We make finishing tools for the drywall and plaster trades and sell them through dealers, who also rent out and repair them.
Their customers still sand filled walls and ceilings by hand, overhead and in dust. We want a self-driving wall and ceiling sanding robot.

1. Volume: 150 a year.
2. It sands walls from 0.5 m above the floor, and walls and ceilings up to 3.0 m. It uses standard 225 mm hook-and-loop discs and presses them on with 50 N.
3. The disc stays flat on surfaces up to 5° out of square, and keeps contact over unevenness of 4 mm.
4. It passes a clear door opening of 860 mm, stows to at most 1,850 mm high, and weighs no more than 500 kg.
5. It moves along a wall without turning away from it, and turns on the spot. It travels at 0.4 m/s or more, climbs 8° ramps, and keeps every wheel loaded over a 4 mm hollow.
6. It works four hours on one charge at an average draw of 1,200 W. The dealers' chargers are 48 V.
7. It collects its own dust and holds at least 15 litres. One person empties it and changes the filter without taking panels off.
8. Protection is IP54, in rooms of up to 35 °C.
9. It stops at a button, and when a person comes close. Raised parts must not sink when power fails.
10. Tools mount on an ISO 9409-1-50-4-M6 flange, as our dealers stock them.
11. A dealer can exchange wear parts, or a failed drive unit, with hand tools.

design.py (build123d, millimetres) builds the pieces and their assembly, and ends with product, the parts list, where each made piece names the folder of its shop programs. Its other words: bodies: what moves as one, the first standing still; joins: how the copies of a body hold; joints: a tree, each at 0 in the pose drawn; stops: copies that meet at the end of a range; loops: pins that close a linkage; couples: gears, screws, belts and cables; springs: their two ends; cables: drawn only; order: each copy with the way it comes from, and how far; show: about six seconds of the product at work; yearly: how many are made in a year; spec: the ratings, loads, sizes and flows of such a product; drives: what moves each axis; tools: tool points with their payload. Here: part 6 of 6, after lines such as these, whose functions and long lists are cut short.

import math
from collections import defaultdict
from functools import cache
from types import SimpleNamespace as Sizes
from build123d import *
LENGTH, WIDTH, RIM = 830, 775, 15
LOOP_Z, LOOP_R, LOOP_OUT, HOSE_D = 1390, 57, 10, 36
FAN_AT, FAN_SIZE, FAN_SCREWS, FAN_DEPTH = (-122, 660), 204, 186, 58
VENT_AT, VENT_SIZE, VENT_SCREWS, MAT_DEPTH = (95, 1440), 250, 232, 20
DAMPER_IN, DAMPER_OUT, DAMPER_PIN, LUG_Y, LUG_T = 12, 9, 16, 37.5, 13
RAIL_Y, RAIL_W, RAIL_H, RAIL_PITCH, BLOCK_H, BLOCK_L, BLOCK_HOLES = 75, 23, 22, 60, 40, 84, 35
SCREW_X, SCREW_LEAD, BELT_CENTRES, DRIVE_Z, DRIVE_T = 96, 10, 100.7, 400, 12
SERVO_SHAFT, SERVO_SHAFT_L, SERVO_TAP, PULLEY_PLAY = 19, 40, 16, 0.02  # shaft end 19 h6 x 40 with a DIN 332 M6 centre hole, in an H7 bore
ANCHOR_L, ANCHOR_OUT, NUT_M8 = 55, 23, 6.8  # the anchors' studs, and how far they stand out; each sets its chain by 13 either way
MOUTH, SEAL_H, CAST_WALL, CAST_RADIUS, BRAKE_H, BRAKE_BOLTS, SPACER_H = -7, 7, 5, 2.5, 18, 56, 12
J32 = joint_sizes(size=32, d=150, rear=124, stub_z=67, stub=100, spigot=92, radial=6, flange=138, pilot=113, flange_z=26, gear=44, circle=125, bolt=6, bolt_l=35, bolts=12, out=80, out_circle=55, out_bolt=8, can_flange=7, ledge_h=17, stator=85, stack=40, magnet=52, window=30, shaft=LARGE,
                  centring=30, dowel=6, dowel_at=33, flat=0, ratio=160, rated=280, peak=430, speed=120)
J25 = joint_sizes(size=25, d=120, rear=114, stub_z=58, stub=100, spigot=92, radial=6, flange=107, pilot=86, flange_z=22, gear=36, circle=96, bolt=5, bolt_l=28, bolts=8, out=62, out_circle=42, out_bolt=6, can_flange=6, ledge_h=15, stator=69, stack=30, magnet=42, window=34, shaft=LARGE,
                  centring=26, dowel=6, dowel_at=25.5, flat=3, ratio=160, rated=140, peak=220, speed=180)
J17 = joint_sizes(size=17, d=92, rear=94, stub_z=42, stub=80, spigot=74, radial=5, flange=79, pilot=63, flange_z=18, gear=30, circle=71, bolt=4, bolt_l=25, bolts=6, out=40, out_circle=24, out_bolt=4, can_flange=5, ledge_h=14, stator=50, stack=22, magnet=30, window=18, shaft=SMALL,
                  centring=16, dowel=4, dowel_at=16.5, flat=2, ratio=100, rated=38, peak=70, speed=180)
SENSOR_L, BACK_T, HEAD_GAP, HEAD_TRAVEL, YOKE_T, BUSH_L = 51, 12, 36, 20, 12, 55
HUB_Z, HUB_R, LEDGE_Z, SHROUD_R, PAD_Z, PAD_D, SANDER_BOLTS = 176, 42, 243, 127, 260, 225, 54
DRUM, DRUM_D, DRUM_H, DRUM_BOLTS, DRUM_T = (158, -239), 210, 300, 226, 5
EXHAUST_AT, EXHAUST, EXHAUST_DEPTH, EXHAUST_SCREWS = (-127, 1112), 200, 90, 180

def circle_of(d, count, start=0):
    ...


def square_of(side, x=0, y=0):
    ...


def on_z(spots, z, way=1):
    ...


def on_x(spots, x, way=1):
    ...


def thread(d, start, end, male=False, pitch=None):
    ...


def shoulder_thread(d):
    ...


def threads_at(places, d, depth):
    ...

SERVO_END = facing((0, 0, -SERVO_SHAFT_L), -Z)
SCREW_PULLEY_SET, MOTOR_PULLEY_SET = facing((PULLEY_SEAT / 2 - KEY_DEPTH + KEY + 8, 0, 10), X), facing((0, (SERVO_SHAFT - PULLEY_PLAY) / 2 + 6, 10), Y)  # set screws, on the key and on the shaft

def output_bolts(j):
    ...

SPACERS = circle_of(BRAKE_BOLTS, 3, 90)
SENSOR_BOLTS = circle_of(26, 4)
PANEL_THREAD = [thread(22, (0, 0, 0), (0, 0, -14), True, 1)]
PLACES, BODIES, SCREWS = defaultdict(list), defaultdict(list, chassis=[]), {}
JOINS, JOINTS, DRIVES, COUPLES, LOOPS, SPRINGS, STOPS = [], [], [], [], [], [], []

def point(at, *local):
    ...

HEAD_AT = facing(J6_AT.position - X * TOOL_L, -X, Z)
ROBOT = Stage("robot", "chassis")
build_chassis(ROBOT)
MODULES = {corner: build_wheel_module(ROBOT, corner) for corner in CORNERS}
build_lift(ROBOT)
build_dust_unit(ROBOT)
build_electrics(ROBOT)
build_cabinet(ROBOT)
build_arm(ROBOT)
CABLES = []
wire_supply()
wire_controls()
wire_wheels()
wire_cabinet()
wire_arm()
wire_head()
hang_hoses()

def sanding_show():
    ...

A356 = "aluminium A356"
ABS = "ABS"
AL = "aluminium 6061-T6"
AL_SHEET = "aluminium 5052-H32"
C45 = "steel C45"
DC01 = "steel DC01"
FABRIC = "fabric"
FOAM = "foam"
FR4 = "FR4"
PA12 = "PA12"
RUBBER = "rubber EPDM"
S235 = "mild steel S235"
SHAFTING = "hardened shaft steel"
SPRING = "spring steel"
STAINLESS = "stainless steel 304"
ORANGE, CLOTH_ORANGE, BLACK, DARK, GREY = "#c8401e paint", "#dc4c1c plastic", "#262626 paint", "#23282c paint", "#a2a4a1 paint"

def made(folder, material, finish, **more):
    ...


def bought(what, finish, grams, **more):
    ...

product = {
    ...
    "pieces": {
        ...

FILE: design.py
        "Column gusset": made("column_gusset", S235, DARK),
        "Drive shelf": made("drive_shelf", S235, DARK),
        "Motor plate": made("motor_plate", S235, "zinc steel"),
        "Belt guard": made("belt_guard", DC01, DARK),
        "Lower column back": made("lower_column_back", DC01, DARK),
        "Upper column back": made("upper_column_back", DC01, DARK),
        "Lead grommet": bought("cable bush for a 7 hole, bore 3", "black rubber", 0.5, material="rubber EPDM"),
        "Near shaft wall": made("near_shaft_wall", DC01, DARK),
        "Far shaft wall": made("far_shaft_wall", DC01, DARK),
        "Column tie": made("column_tie", S235, DARK),
        "Column head": made("column_head", S235, DARK),
        "Hood gasket": made("hood_gasket", FOAM, "black rubber"),
        "Hatch seal": bought("self-adhesive pile weatherstrip 10 x 8 x 118 with centre fin", "#2a2a2a plastic", 3, material="felt"),
        "Column rail": bought("linear guide rail HGR25 x 944", "steel", 3030),
        "Mast rail": bought("linear guide rail HGR25 x 744", "steel", 2390),
        "Rail block": bought("linear guide block HGH25CA with double wipers", "steel", 510, threads=threads_at(on_x(square_of(BLOCK_HOLES), -BLOCK_H, -1), 6, 8)),
        "End stop": bought("rubber rail end stop 36 x 20 with steel sleeve", "black rubber", 25),
        "Limit switch": bought("inductive proximity switch 24 V, flat, factor 1: range 8 on aluminium as on steel", "#d8b020 plastic", 20),
        "Ball screw": bought("ball screw 25 x 10 with flanged nut", "steel", 2700, threads=[thread(20, (0, 0, DRIVE_Z - 1), (0, 0, DRIVE_Z + 11), True, 1)]),
        "Ball nut": bought("ball screw 25 x 10 with flanged nut", "steel", 550),
        "Fixed support": bought("screw support FK20 with paired angular-contact bearings", "blackened steel", 1000),
        "Fixed support rings": bought("screw support FK20 with paired angular-contact bearings", "steel", 120),
        "Lock nut": bought("bearing lock nut M20 x 1", "blackened steel", 30, threads=[thread(20, (0, 0, 0), (0, 0, 11), pitch=1)]),
        "Top support": made("top_support", AL, "aluminium"),
        "Screw brake": bought("enclosed spring-applied brake 24 V 20 W 6 N m, bore 15 keyed", "blackened steel", 950),
        "Screw brake disc": bought("enclosed spring-applied brake 24 V 20 W 6 N m, bore 15 keyed", "steel", 130),
        "Lower screw cover": bought("telescopic spiral spring cover 30 x 56, 40 to 650 long", "blackened steel", 330),
        "Upper screw cover": bought("telescopic spiral spring cover 30 x 56, 50 to 750 long", "blackened steel", 420),
        "Bearing 6004 inner": {"bought": "BEARING 6004"},
        "Bearing 6004 outer": {"bought": "BEARING 6004"},
        "Lift motor": bought("servo motor 48 V 750 W with 4 N m brake and multi-turn encoder, 80 flange", "black paint", 3100),
        "Lift motor shaft": bought("servo motor 48 V 750 W with 4 N m brake and multi-turn encoder, 80 flange", "steel", 260, threads=threads_at([SERVO_END], 6, SERVO_TAP)),
        "Motor pulley": bought("flanged toothed pulley HTD 5M 24 teeth, bore 19 keyed", "steel", 130, threads=threads_at([MOTOR_PULLEY_SET], 5, 6)),
        "Pulley washer": bought("hardened shaft end washer 6.6 x 28 x 4", "blackened steel", 18),
        "Screw pulley": bought("flanged toothed pulley HTD 5M 48 teeth, bore 17 keyed", "aluminium", 240, threads=threads_at([SCREW_PULLEY_SET], 5, 8)),
        "Pulley key": bought("parallel key DIN 6885 A 5 x 5 x 16", "steel", 3),
        "Lift belt": bought("toothed belt HTD 385-5M-15", "black rubber", 25, material="rubber CR"),
        "Nut bracket": made("nut_bracket", S235, "zinc steel"),
        "Mast web": made("mast_web", AL, DARK),
        "Near mast cheek": made("near_mast_cheek", AL, DARK),
        "Far mast cheek": made("far_mast_cheek", AL, DARK),
        "Mast brow": made("mast_brow", AL, DARK),
        "Mast cap": made("mast_cap", DC01, ORANGE),
        "Brush strip": bought("self-adhesive strip brush 4 x 12 x 1050", "#3a3028 plastic", 35),
        "Chain pulley": made("chain_pulley", AL, "#aebfc8 paint"),
        "Pulley axle": made("pulley_axle", C45, "steel"),
        "Pulley spacer": made("pulley_spacer", S235, "zinc steel"),
        "Chain anchor": bought("anchor bolt M8 with clevis and pin for leaf chain LH0822", "zinc steel", 42, threads=[thread(8, (0, 0, 0), (0, 0, -ANCHOR_L), True)]),
        "Carriage plate": made("carriage_plate", S235, ORANGE),
        "Shelf plate": made("shelf_plate", S235, ORANGE),
        "Shelf cheek": made("shelf_cheek", S235, ORANGE),
        "Anchor lug": made("anchor_lug", S235, ORANGE),
        "Chain guide": made("chain_guide", S235, ORANGE),
        "Hose guide": made("hose_guide", S235, ORANGE),
        "Joint housing 32": made("joint_housing_32", A356, "#aab4bd paint"),
        "Joint housing 25": made("joint_housing_25", A356, "#aab4bd paint"),
        "Joint housing 17": made("joint_housing_17", A356, "#aab4bd paint"),
        "Elbow casting": made("elbow_casting", A356, "#aab4bd paint"),
        "Output cup 32": made("output_cup_32", AL, "aluminium"),
        "Output cup 25": made("output_cup_25", AL, "aluminium"),
        "Output cup 17": made("output_cup_17", AL, "aluminium"),
        "Tool flange": made("tool_flange", AL, "black paint"),
        "Flange lamp": bought("ring indicator lamp 69 x 78 x 6, 24 V, green", "#19e07a plastic", 15),
        "Cable tube 32": made("cable_tube_32", STAINLESS, "stainless steel"),
        "Cable tube 25": made("cable_tube_25", STAINLESS, "stainless steel"),
        "Cable tube 17": made("cable_tube_17", STAINLESS, "stainless steel"),
        "Motor can 32": made("motor_can_32", AL, "aluminium"),
        "Motor can 25": made("motor_can_25", AL, "aluminium"),
        "Motor can 17": made("motor_can_17", AL, "aluminium"),
        "End plate 32": made("end_plate_32", AL, "aluminium"),
        "End plate 25": made("end_plate_25", AL, "aluminium"),
        "End plate 17": made("end_plate_17", AL, "aluminium"),
        "Rotor shaft 32": made("rotor_shaft_32", C45, "steel"),
        "Rotor shaft 25": made("rotor_shaft_25", C45, "steel"),
        "Rotor shaft 17": made("rotor_shaft_17", C45, "steel"),
        "Joint cap 32": made("joint_cap_32", ABS, "#8fb4d0 plastic"),
        "Joint cap 25": made("joint_cap_25", ABS, "#8fb4d0 plastic"),
        "Joint cap 17": made("joint_cap_17", ABS, "#8fb4d0 plastic"),
        "Reducer body 32": bought("high-torque strain wave reducer size 32 160:1 with crossed-roller output bearing", "steel", 1900),
        "Reducer body 25": bought("high-torque strain wave reducer size 25 160:1 with crossed-roller output bearing", "steel", 900),
        "Reducer body 17": bought("high-torque strain wave reducer size 17 100:1 with crossed-roller output bearing", "steel", 400),
        "Reducer output 32": bought("high-torque strain wave reducer size 32 160:1 with crossed-roller output bearing", "steel", 900, threads=threads_at(on_z(output_bolts(J32), 0, -1), J32.out_bolt, J32.flange_z - 4)),
        "Reducer output 25": bought("high-torque strain wave reducer size 25 160:1 with crossed-roller output bearing", "steel", 420, threads=threads_at(on_z(output_bolts(J25), 0, -1), J25.out_bolt, J25.flange_z - 4)),
        "Reducer output 17": bought("high-torque strain wave reducer size 17 100:1 with crossed-roller output bearing", "steel", 190, threads=threads_at(on_z(output_bolts(J17), 0, -1), J17.out_bolt, J17.flange_z - 4)),
        "Wave generator 32": bought("high-torque strain wave reducer size 32 160:1 with crossed-roller output bearing", "steel", 300),
        "Wave generator 25": bought("high-torque strain wave reducer size 25 160:1 with crossed-roller output bearing", "steel", 150),
        "Wave generator 17": bought("high-torque strain wave reducer size 17 100:1 with crossed-roller output bearing", "steel", 70),
        "Stator 32": bought("frameless brushless motor 85 x 26, 48 V 2.9 N m, peak 9.4", "copper", 560),
        "Stator 25": bought("frameless brushless motor 69 x 18, 48 V 1.25 N m, peak 4", "copper", 280),
        "Stator 17": bought("frameless brushless motor 50 x 14, 48 V 0.54 N m, peak 1.7", "copper", 110),
        "Rotor 32": bought("frameless brushless motor 85 x 26, 48 V 2.9 N m, peak 9.4", "steel", 200),
        "Rotor 25": bought("frameless brushless motor 69 x 18, 48 V 1.25 N m, peak 4", "steel", 90),
        "Rotor 17": bought("frameless brushless motor 50 x 14, 48 V 0.54 N m, peak 1.7", "steel", 35),
        "Bearing 6805 inner": {"bought": "BEARING 6805"},
        "Bearing 6805 outer": {"bought": "BEARING 6805"},
        "Bearing 6803 inner": {"bought": "BEARING 6803"},
        "Bearing 6803 outer": {"bought": "BEARING 6803"},
        "Bearing 6702 inner": bought("sealed ball bearing 6702-2RS, 15 x 21 x 4", "steel", 1.5),
        "Bearing 6702 outer": bought("sealed ball bearing 6702-2RS, 15 x 21 x 4", "steel", 2),
        "Bearing 679 inner": bought("sealed ball bearing 679-2RS, 9 x 14 x 4.5", "steel", 0.8),
        "Bearing 679 outer": bought("sealed ball bearing 679-2RS, 9 x 14 x 4.5", "steel", 1.2),
        "Large tube seal": bought("sealing ring G 15 x 21 x 3 NBR", "black rubber", 1.3, material="rubber NBR"),
        "Small tube seal": bought("sealing ring G 9 x 13 x 3 NBR", "black rubber", 0.5, material="rubber NBR"),
        "Large wave spring": bought("wave washer for a 37 bearing bore, free height 3, 70 N at 1.5", "steel", 0.7, material=SPRING, flexible=True),
        "Small wave spring": bought("wave washer for a 26 bearing bore, free height 2.5, 35 N at 1.5", "steel", 0.4, material=SPRING, flexible=True),
        "Large brake": bought("spring-applied brake 24 V 8 W 3 N m, hollow", "blackened steel", 260, threads=threads_at(on_z(SPACERS, BRAKE_H), 3, 7)),
        "Large brake disc": bought("spring-applied brake 24 V 8 W 3 N m, hollow", "steel", 40),
        "Elbow brake": bought("spring-applied brake 24 V 8 W 1.5 N m, hollow", "blackened steel", 260, threads=threads_at(on_z(SPACERS, BRAKE_H), 3, 7)),
        "Elbow brake disc": bought("spring-applied brake 24 V 8 W 1.5 N m, hollow", "steel", 40),
        "Small brake": bought("spring-applied brake 24 V 5 W 0.8 N m, hollow", "blackened steel", 150, threads=threads_at(on_z(SPACERS, BRAKE_H), 3, 7)),
        "Small brake disc": bought("spring-applied brake 24 V 5 W 0.8 N m, hollow", "steel", 25),
        "Large encoder reader": bought("dual-track magnetic encoder reader 19 bit, 3.3 V, bore 19", "#1d5a35 plastic", 12),
        "Small encoder reader": bought("dual-track magnetic encoder reader 19 bit, 3.3 V, bore 13", "#1d5a35 plastic", 12),
        "Large motor ring": bought("magnetic encoder ring 24.4 x 38", "blackened steel", 12),
        "Small motor ring": bought("magnetic encoder ring 16.4 x 38", "blackened steel", 14),
        "Large output ring": bought("magnetic encoder ring 15 x 38", "blackened steel", 14),
        "Small output ring": bought("magnetic encoder ring 9 x 38", "blackened steel", 16),
        "Joint seal 32": bought("rotary shaft seal 128 x 138 x 7 NBR", "black rubber", 22, material="rubber NBR"),
        "Joint seal 25": bought("rotary shaft seal 97 x 107 x 7 NBR", "black rubber", 16, material="rubber NBR"),
        "Joint seal 17": bought("rotary shaft seal 69 x 79 x 7 NBR", "black rubber", 11, material="rubber NBR"),
        "Cap ring 32": {"bought": "ORING 128x2"},
        "Cap ring 25": {"bought": "ORING 98x2"},
        "Cap ring 17": {"bought": "ORING 70x2"},
        "Board spacer": bought("hexagon spacer M3 x 12, male and female", "brass", 2, threads=[thread(3, (0, 0, 0), (0, 0, -6), True), thread(3, (0, 0, SPACER_H), (0, 0, SPACER_H - 7))]),
        "Driver board": made("driver_board", FR4, "#1d6a35 plastic"),
        "Large driver board": made("large_driver_board", FR4, "#1d6a35 plastic"),
        "Arm foot": made("arm_foot", AL, "#8d9db8 paint"),
        "Foot seal": bought("split sealing plug IP66 for a 60 bore and a cable of 9", "black rubber", 60, material="rubber EPDM"),
        "Upper arm tube": made("upper_arm_tube", AL, "aluminium"),
        "Forearm tube": made("forearm_tube", AL, "aluminium"),
        "Base hood": made("base_hood", FABRIC, CLOTH_ORANGE),
        "Base hood back": made("base_hood_back", FABRIC, CLOTH_ORANGE),
        "Shoulder hood": made("shoulder_hood", FABRIC, CLOTH_ORANGE),
        "Shoulder hood back": made("shoulder_hood_back", FABRIC, CLOTH_ORANGE),
        "Elbow hood": made("elbow_hood", FABRIC, CLOTH_ORANGE),
        "Elbow hood back": made("elbow_hood_back", FABRIC, CLOTH_ORANGE),
        "Forearm hood": made("forearm_hood", FABRIC, CLOTH_ORANGE),
        "Forearm hood back": made("forearm_hood_back", FABRIC, CLOTH_ORANGE),
        "First wrist hood": made("first_wrist_hood", FABRIC, CLOTH_ORANGE),
        "First wrist hood back": made("first_wrist_hood_back", FABRIC, CLOTH_ORANGE),
        "Second wrist hood": made("second_wrist_hood", FABRIC, CLOTH_ORANGE),
        "Second wrist hood back": made("second_wrist_hood_back", FABRIC, CLOTH_ORANGE),
        "Third wrist hood": made("third_wrist_hood", FABRIC, CLOTH_ORANGE),
        "Third wrist hood back": made("third_wrist_hood_back", FABRIC, CLOTH_ORANGE),
        "Upper arm sleeve": made("upper_arm_sleeve", FABRIC, CLOTH_ORANGE),
        "Forearm sleeve": made("forearm_sleeve", FABRIC, CLOTH_ORANGE),
        "Base cuff": bought("self-adhesive hook-and-loop band on foam, 7 x 340", "#2a2a2a plastic", 4, material="fabric"),
        "Wrist cuff": bought("self-adhesive hook-and-loop band on foam, 7 x 280", "#2a2a2a plastic", 3, material="fabric"),
        "Hose strap": bought("hook-and-loop strap 12 x 500", "#2a2a2a plastic", 8, material="fabric"),
        "Sleeve strap": bought("hook-and-loop strap 12 x 300", "#2a2a2a plastic", 5, material="fabric"),
        "Force sensor": bought("flanged force sensor 500 N, 24 V, ISO 9409-1-50-4-M6", "#26282a paint", 350, threads=threads_at(on_z(SENSOR_BOLTS, SENSOR_L), 5, 10)),
        "Back plate": made("back_plate", AL, "aluminium"),
        "Guide bush": bought("sealed long linear ball bushing LM10LUU, 10 x 19 x 55", "steel", 62),
        "Travel stop": bought("hexagon spacer M4 x 16, male", "steel", 5, threads=[thread(4, (0, 0, 0), (0, 0, -6), True)]),
        "Head spring": made("head_spring", SPRING, "steel"),
        "Yoke plate": made("yoke_plate", AL, "aluminium"),
        "Yoke arm": made("yoke_arm", AL, "aluminium"),
        "Gimbal ring": made("gimbal_ring", AL, "aluminium"),
        "Stop pin": bought("hardened dowel pin ISO 8734 6 x 24", "steel", 5, material="bearing steel 100Cr6"),
        "Pivot insert": {"bought": "INSERT M6x12"},
        "Shroud": made("shroud", PA12, "#aaa5a0 plastic"),
        "Compression limiter": bought("flanged steel compression limiter for M5, 8 x 5", "zinc steel", 2),
        "Sander motor": bought("brushless motor 48 V 800 W with 5:1 angle gear", "#55585c paint", 1500, threads=threads_at(on_z(circle_of(SANDER_BOLTS, 4, 45), HUB_Z), 5, 10)),
        "Sander spindle": bought("brushless motor 48 V 800 W with 5:1 angle gear", "steel", 200, threads=[thread(8, (0, 0, PAD_Z - 14), (0, 0, PAD_Z - 30))]),
        "Backing pad": bought("hook-and-loop backing pad 225 with dust holes", "#303030 plastic", 300),
        "Abrasive disc": bought("abrasive disc 225, P180, hook and loop", "#d9d2c0 paint", 25),
        "Hose cuff": bought("push-on rubber cuff for suction hose 32", "black rubber", 12, material="rubber EPDM"),
        "Brush rim": bought("brush ring for 225 drywall sander", "#3a3a3a plastic", 60),
        "Light board": made("light_board", FR4, "white plastic"),
        "Light diffuser": made("light_diffuser", PA12, "white plastic"),
        "Range sensor": bought("laser range sensor 24 V, beam 25 degrees off its axis", "#4a3c38 plastic", 60),
        "Head junction box": bought("die-cast junction box 80 x 44 x 36 with glands and EtherCAT module 24 V: 4 analogue inputs, 2 outputs", "#505256 paint", 200),
        "Near skin": made("near_skin", DC01, ORANGE),
        "Far skin": made("far_skin", DC01, ORANGE),
        "Near sill": made("near_sill", DC01, ORANGE),
        "Far sill": made("far_sill", DC01, ORANGE),
        "Top rail": made("top_rail", S235, ORANGE),
        "Rear strip": made("rear_strip", S235, ORANGE),
        "Near hatch": made("near_hatch", DC01, ORANGE),
        "Far hatch": made("far_hatch", DC01, ORANGE),
        "Top cover": made("top_cover", DC01, ORANGE),
        "Shaft hood": made("shaft_hood", DC01, ORANGE),
        "Rear panel": made("rear_panel", DC01, ORANGE),
        "Deck gasket": made("deck_gasket", FOAM, "black rubber"),
        "Near pod skin": made("near_pod_skin", DC01, ORANGE),
        "Far pod skin": made("far_pod_skin", DC01, ORANGE),
        "Near pod lid": made("near_pod_lid", DC01, ORANGE),
        "Far pod lid": made("far_pod_lid", DC01, ORANGE),
        "Near well wall": made("near_well_wall", DC01, ORANGE),
        "Far well wall": made("far_well_wall", DC01, ORANGE),
        "Well floor": made("well_floor", DC01, ORANGE),
        "Well apron": made("well_apron", DC01, ORANGE),
        "Notch back": made("notch_back", DC01, ORANGE),
        "Corner cover": made("corner_cover", DC01, ORANGE),
        "Scanner plate": made("scanner_plate", S235, ORANGE),
        "Scanner": bought("laser scanner 270 degrees with field outputs and Ethernet, 24 V", "#16201a plastic", 200, threads=threads_at(on_z([(14, 14), (-14, -14)], 0), 4, 8)),
        "Door": made("door", DC01, ORANGE),
        "Hinge bush": bought("flanged sintered bronze bush 5 x 7 x 7", "bronze", 1.5),
        "Hinge lug": made("hinge_lug", S235, ORANGE),
        "Latch keeper": made("latch_keeper", S235, ORANGE),
        "Latch body": bought("flush cabinet latch 100 x 26 with turning cam", "black plastic", 70),
        "Latch clamp": bought("flush cabinet latch 100 x 26 with turning cam", "zinc steel", 18),
        "Latch cam": bought("flush cabinet latch 100 x 26 with turning cam", "black plastic", 30),
        "Control tray": made("control_tray", DC01, ORANGE),
        "Stop guard": made("stop_guard", DC01, ORANGE),
        "Stop button": bought("emergency stop button 22 mm, two channels", "#b3141e plastic", 80, threads=PANEL_THREAD),
        "Buzzer": bought("buzzer with red lamp 22 mm, 24 V", "#a8201e plastic", 30, threads=PANEL_THREAD),
        "Main switch": bought("rotary main switch 22 mm, 48 V 20 A", "#d8861a plastic", 90, threads=PANEL_THREAD),
        "Reset button": bought("lit push button 22 mm, 24 V", "white plastic", 30, threads=PANEL_THREAD),
        "Marker lamp": bought("indicator lamp 22 mm, 24 V, red", "#e0142c plastic", 20, threads=PANEL_THREAD),
        "Panel nut": bought("panel nut M22 x 1", "black plastic", 3, threads=[thread(22, (0, 0, 0), (0, 0, 5), pitch=1)]),
        "Antenna": bought("dual-band puck antenna with stud M20", "#1c1c1c plastic", 180, threads=[thread(20, (0, 0, 0), (0, 0, -16), True, 1)]),
        "Antenna nut": bought("thin nut M20 x 1", "zinc steel", 12, threads=[thread(20, (0, 0, 0), (0, 0, 5), pitch=1)]),
        "Status light": bought("self-adhesive flexible LED strip 24 V 3 W, green", "#b6ff7a plastic", 25),
        "Hose loop": bought("corrugated antistatic suction hose 32 with bulkhead cuffs M36", "#161616 plastic", 160, threads=[thread(36, (0, 0, s * LOOP_R), (-20, 0, s * LOOP_R), True, 1.5) for s in (1, -1)]),
        "Hose elbow": bought("bulkhead elbow M36 for hose and conduit", "#161616 plastic", 40, threads=[thread(36, (0, 0, 0), (20, 0, 0), True, 1.5)]),
        "Bulkhead nut": bought("thin nut M36 x 1.5", "black plastic", 4, threads=[thread(36, (0, 0, 0), (0, 0, 6), pitch=1.5)]),
        "Cooling fan": bought("filter fan 204 x 204, 24 V 20 W, with pleated IP54 mat; 110 m3/h through an exit filter", "black plastic", 850, threads=threads_at(on_z(square_of(FAN_SCREWS), 0), 4, 10)),
        "Exit filter": bought("exit filter vent 250 x 250 with pleated IP54 mat", "black plastic", 380, threads=threads_at(on_z(square_of(VENT_SCREWS), 0), 4, 10)),
        "Charging socket": bought("charging socket 48 V 50 A with cap", "black plastic", 120, threads=[thread(40, (0, 0, 0), (0, 0, -14), True, 1.5)]),
        "Socket nut": bought("thin nut M40 x 1.5", "black plastic", 8, threads=[thread(40, (0, 0, 0), (0, 0, 6), pitch=1.5)]),
        "Dust stand": made("dust_stand", S235, GREY),
        "Stand leg": made("stand_leg", S235, GREY),
        "Bin runner": made("bin_runner", S235, GREY),
        "Bin hanger": made("bin_hanger", S235, GREY),
        "Bin wall": made("bin_wall", S235, GREY),
        "Bin floor": made("bin_floor", S235, GREY),
        "Bin rim": made("bin_rim", S235, GREY),
        "Bin stop": made("bin_stop", S235, GREY),
        "Bin handle": made("bin_handle", S235, GREY),
        "Bin gasket": made("bin_gasket", FOAM, "black rubber"),
        "Filter drum": made("filter_drum", DC01, GREY),
        "Drum flange": made("drum_flange", S235, GREY),
        "Drum gasket": made("drum_gasket", RUBBER, "black rubber"),
        "Gasket spacer": bought("spacer washer 5.3 x 9 x 1.6", "zinc steel", 0.5),
        "Drum lid": made("drum_lid", S235, GREY, threads=[thread(8, (0, 0, 0), (0, 0, DRUM_T))]),
        "Inlet pipe": made("inlet_pipe", S235, GREY),
        "Inlet deflector": made("inlet_deflector", S235, GREY),
        "Filter skirt": made("filter_skirt", S235, GREY),
        "Filter cartridge": bought("pleated filter cartridge 125 x 270 with PTFE membrane, class M, with face gasket", "#e8e4d8 plastic", 800),
        "Tie rod": {"bought": "ROD M8x300"},
        "Filter knob": bought("knurled nut M8 with sealing washer", "black plastic", 22, threads=[thread(8, (0, 0, 0), (0, 0, -20))]),
        "Cleaning valve": bought("reverse-air filter cleaning valve 24 V with pressure switch and face gaskets", "black plastic", 550),
        "Suction fan": bought("brushless bypass suction fan 48 V 500 W, 12 kPa, side outlet, with driver", "aluminium", 1900),
        "Outlet filter": bought("exhaust filter box 200 x 200 x 90, IP54, with H13 cassette of 1.2 m2 behind a latched and sealed louvre door", "#e8e4d8 plastic", 1000, threads=threads_at(on_z(square_of(EXHAUST_SCREWS), 0), 4, 10)),
        "Power plate": made("power_plate", AL_SHEET, "aluminium"),
        "Slot grommet": bought("oblong cable grommet for a slot of 85 x 24", "black rubber", 8, material="rubber EPDM"),
        "Control plate": made("control_plate", AL_SHEET, "aluminium"),
        "Main breaker": bought("DC circuit breaker 80 V 100 A, lockable as isolator", "black plastic", 300),
        "Contactor": bought("contactor 48 V 150 A, coil 24 V, with precharge resistor and mirror contact", "black plastic", 600),
        "Bus terminal": bought("fuse block 150 A with a minus bar and two separate plus bars", "#8a8f94 plastic", 600),
        "Converter 24 V": bought("DC converter 48 V to 24 V 480 W", "aluminium", 1100),
        "Converter 12 V": bought("DC converter 48 V to 12 V 120 W", "aluminium", 500),
        "Wheel drive": bought("two-axis servo drive 48 V, 30 A peak, 24 V logic supply, CAN, brake output, safe torque off", "black paint", 700),
        "Servo drive": bought("servo drive 48 V, 60 A peak, 24 V logic supply, CAN, two limit inputs, brake output, safe torque off", "black paint", 800),
        "Safety controller": bought("modular safety controller 24 V, two channels, PL d, with eight safe outputs of 2 A and Ethernet", "#d8b020 plastic", 450),
        "Network switch": bought("Ethernet switch and wireless access point 24 V", "#3a5a80 paint", 450),
        "Control terminal": bought("fuse block 24 V 20 A, 12 fused ways with their minus terminals", "#8a8f94 plastic", 250),
        "Arm controller": bought("robot arm controller 48 V, 24 V logic supply, with brake chopper, EtherCAT master and safe torque off", "#8a8f94 paint", 4200),
        "Computer": bought("fanless industrial computer 12 V 60 W with gyroscope and CAN", "#30343a paint", 2300),
        "Link pivot": bought("shoulder screw ISO 7379 12 x 16, M10", "blackened steel", 40, threads=shoulder_thread(12)),
        "Short pivot": bought("shoulder screw ISO 7379 10 x 12, M8", "blackened steel", 22, threads=shoulder_thread(10)),
        "Long pivot": bought("shoulder screw ISO 7379 16 x 25, M12", "blackened steel", 88, threads=shoulder_thread(DAMPER_PIN)),
        "Yoke pivot": bought("shoulder screw ISO 7379 8 x 12, M6", "blackened steel", 11, threads=shoulder_thread(8)),
        "Ring pivot": bought("shoulder screw ISO 7379 8 x 16, M6", "blackened steel", 13, threads=shoulder_thread(8)),
        "Guide rod": made("guide_rod", SHAFTING, "chrome"),
        "Rod washer": bought("large washer ISO 7093 M5 x 15", "zinc steel", 1.5),
        "Axle nut": {"bought": "ISO4032 M12"},
        "Anchor nut": {"bought": "ISO4032 M8"},
        "Clinch nut": {"bought": "CLINCH M5"},
        "Lid pin": {"bought": "ISO2338 10x90"},
        "Lid washer": {"bought": "ISO7089 M5"},
        "Setting washer": {"bought": "ISO7089 M6"},
        "Output dowel": {"bought": "ISO2338 6x12"},
        "Wrist dowel": {"bought": "ISO2338 4x12"},
        "Spigot dowel": bought("hardened pull dowel ISO 8735 8 x 20", "steel", 7, material="bearing steel 100Cr6"),
        "Yoke washer": bought("nylon washer 8.4 x 16 x 1.5", "white plastic", 1, material="PA6"),
        "Foot dowel": {"bought": "ISO2338 8x20"},
        "Tool dowel": {"bought": "ISO2338 6x14"},
        "Axle washer": {"bought": "ISO7089 M12"},
        "Pad washer": {"bought": "ISO7089 M8"},
        **{name: {"bought": size} for name, size in SCREWS.items()},
    },
    "bodies": dict(BODIES),
    "joins": JOINS,
    "joints": JOINTS,
    "stops": STOPS,
    "loops": LOOPS,
    "couples": COUPLES,
    "springs": SPRINGS,
    "drives": DRIVES,
    "tools": [{"on": "Tool flange-1", "at": point(HEAD_AT), "payload_kg": 10}],
    # 48 V drive bus, 100 A: battery, main breaker (the isolator too), two contactors in series, the switched plus bar of the bus terminal with its
    #   branch fuses; the minus bar goes straight to the battery, and the charging socket to the battery's charge port
    #   wheel drives, 30 A branch: each feeds one hub motor (400 W, brake, encoder) and one steering motor (200 W, encoder), a hybrid cable each
    #   servo drives, 40 A branch: the first feeds the lift motor (750 W, brake, encoder), reads both limit switches on its 24 V inputs and passes
    #     48 V on to the suction fan's own driver; the second feeds the sander motor (800 W) through drag chain, conduit and head junction box
    #   arm controller, 30 A branch: 48 V on 4 mm2 cores and a CAN pair, through drag chain, foot and hollow joints; both lugs of a rail share one
    #     terminal, so no board carries the next one's current. The large boards give J1 and J2 18 A (peak 27) and J3 14 A (peak 21); J3's feeds the
    #     wrist on 1 mm2 cores through its 10 A fuse, and the small boards give 4 A (peak 7). Each works its brake and reads its two encoder rings
    # 48 V control feed, 20 A: from the breaker, ahead of the contactors, through its fuse and the main switch to the second plus bar and both converters
    # 24 V, 20 A (14 in use), from its converter to the control terminal, and from there a fused lead each to
    #   the logic and the brake outputs of all six drives and of the arm controller, which so stay awake when the contactors drop
    #   the network switch with its antenna; the cooling fan
    #   the safety controller, with both contactor coils, the screw's brake (0.85 A, on a safe output), both scanners, stop button, reset button, buzzer,
    #     status lights, marker lamp and filter cleaning valve
    #   the head junction box, through drag chain and conduit: force sensor, range sensors, light board and flange lamp
    # 12 V, 10 A, from its converter: computer, with CAN to battery and drives and Ethernet to arm controller and switch
    # Sensing: force sensor and range sensors go to the analogue inputs of the module in the head junction box, and its EtherCAT line to the arm
    #   controller, which holds the pad's force; the scanners' Ethernet and the safety controller's go to the switch, and so to the computer
    # Stop circuit: the stop button's two channels and the scanners' field outputs go to the safety controller, which has a cable to each of the six
    #   drives and to the arm controller. It asks them to brake under power, and after 0.5 s takes their torque off and closes the screw's brake
    #   (safe stop 1); the stop button drops both contactors too
    # Each cable holds all the cores of its run; plugs, ties and the looms that gather the cables are not drawn
    "cables": CABLES,
    "order": ROBOT.steps,
    "show": sanding_show(),
    "spec": {"grams": 411000, "size": [None, WIDTH, None], "volts": 48, "watts": 1200, "run_hours": 4, "ip": 54,
             "loads": [{"on": "Backing pad-1", "newtons": 50, "way": [1, 0, 0], "at": point(HEAD_AT, 0, 0, PAD_Z)}]},
}
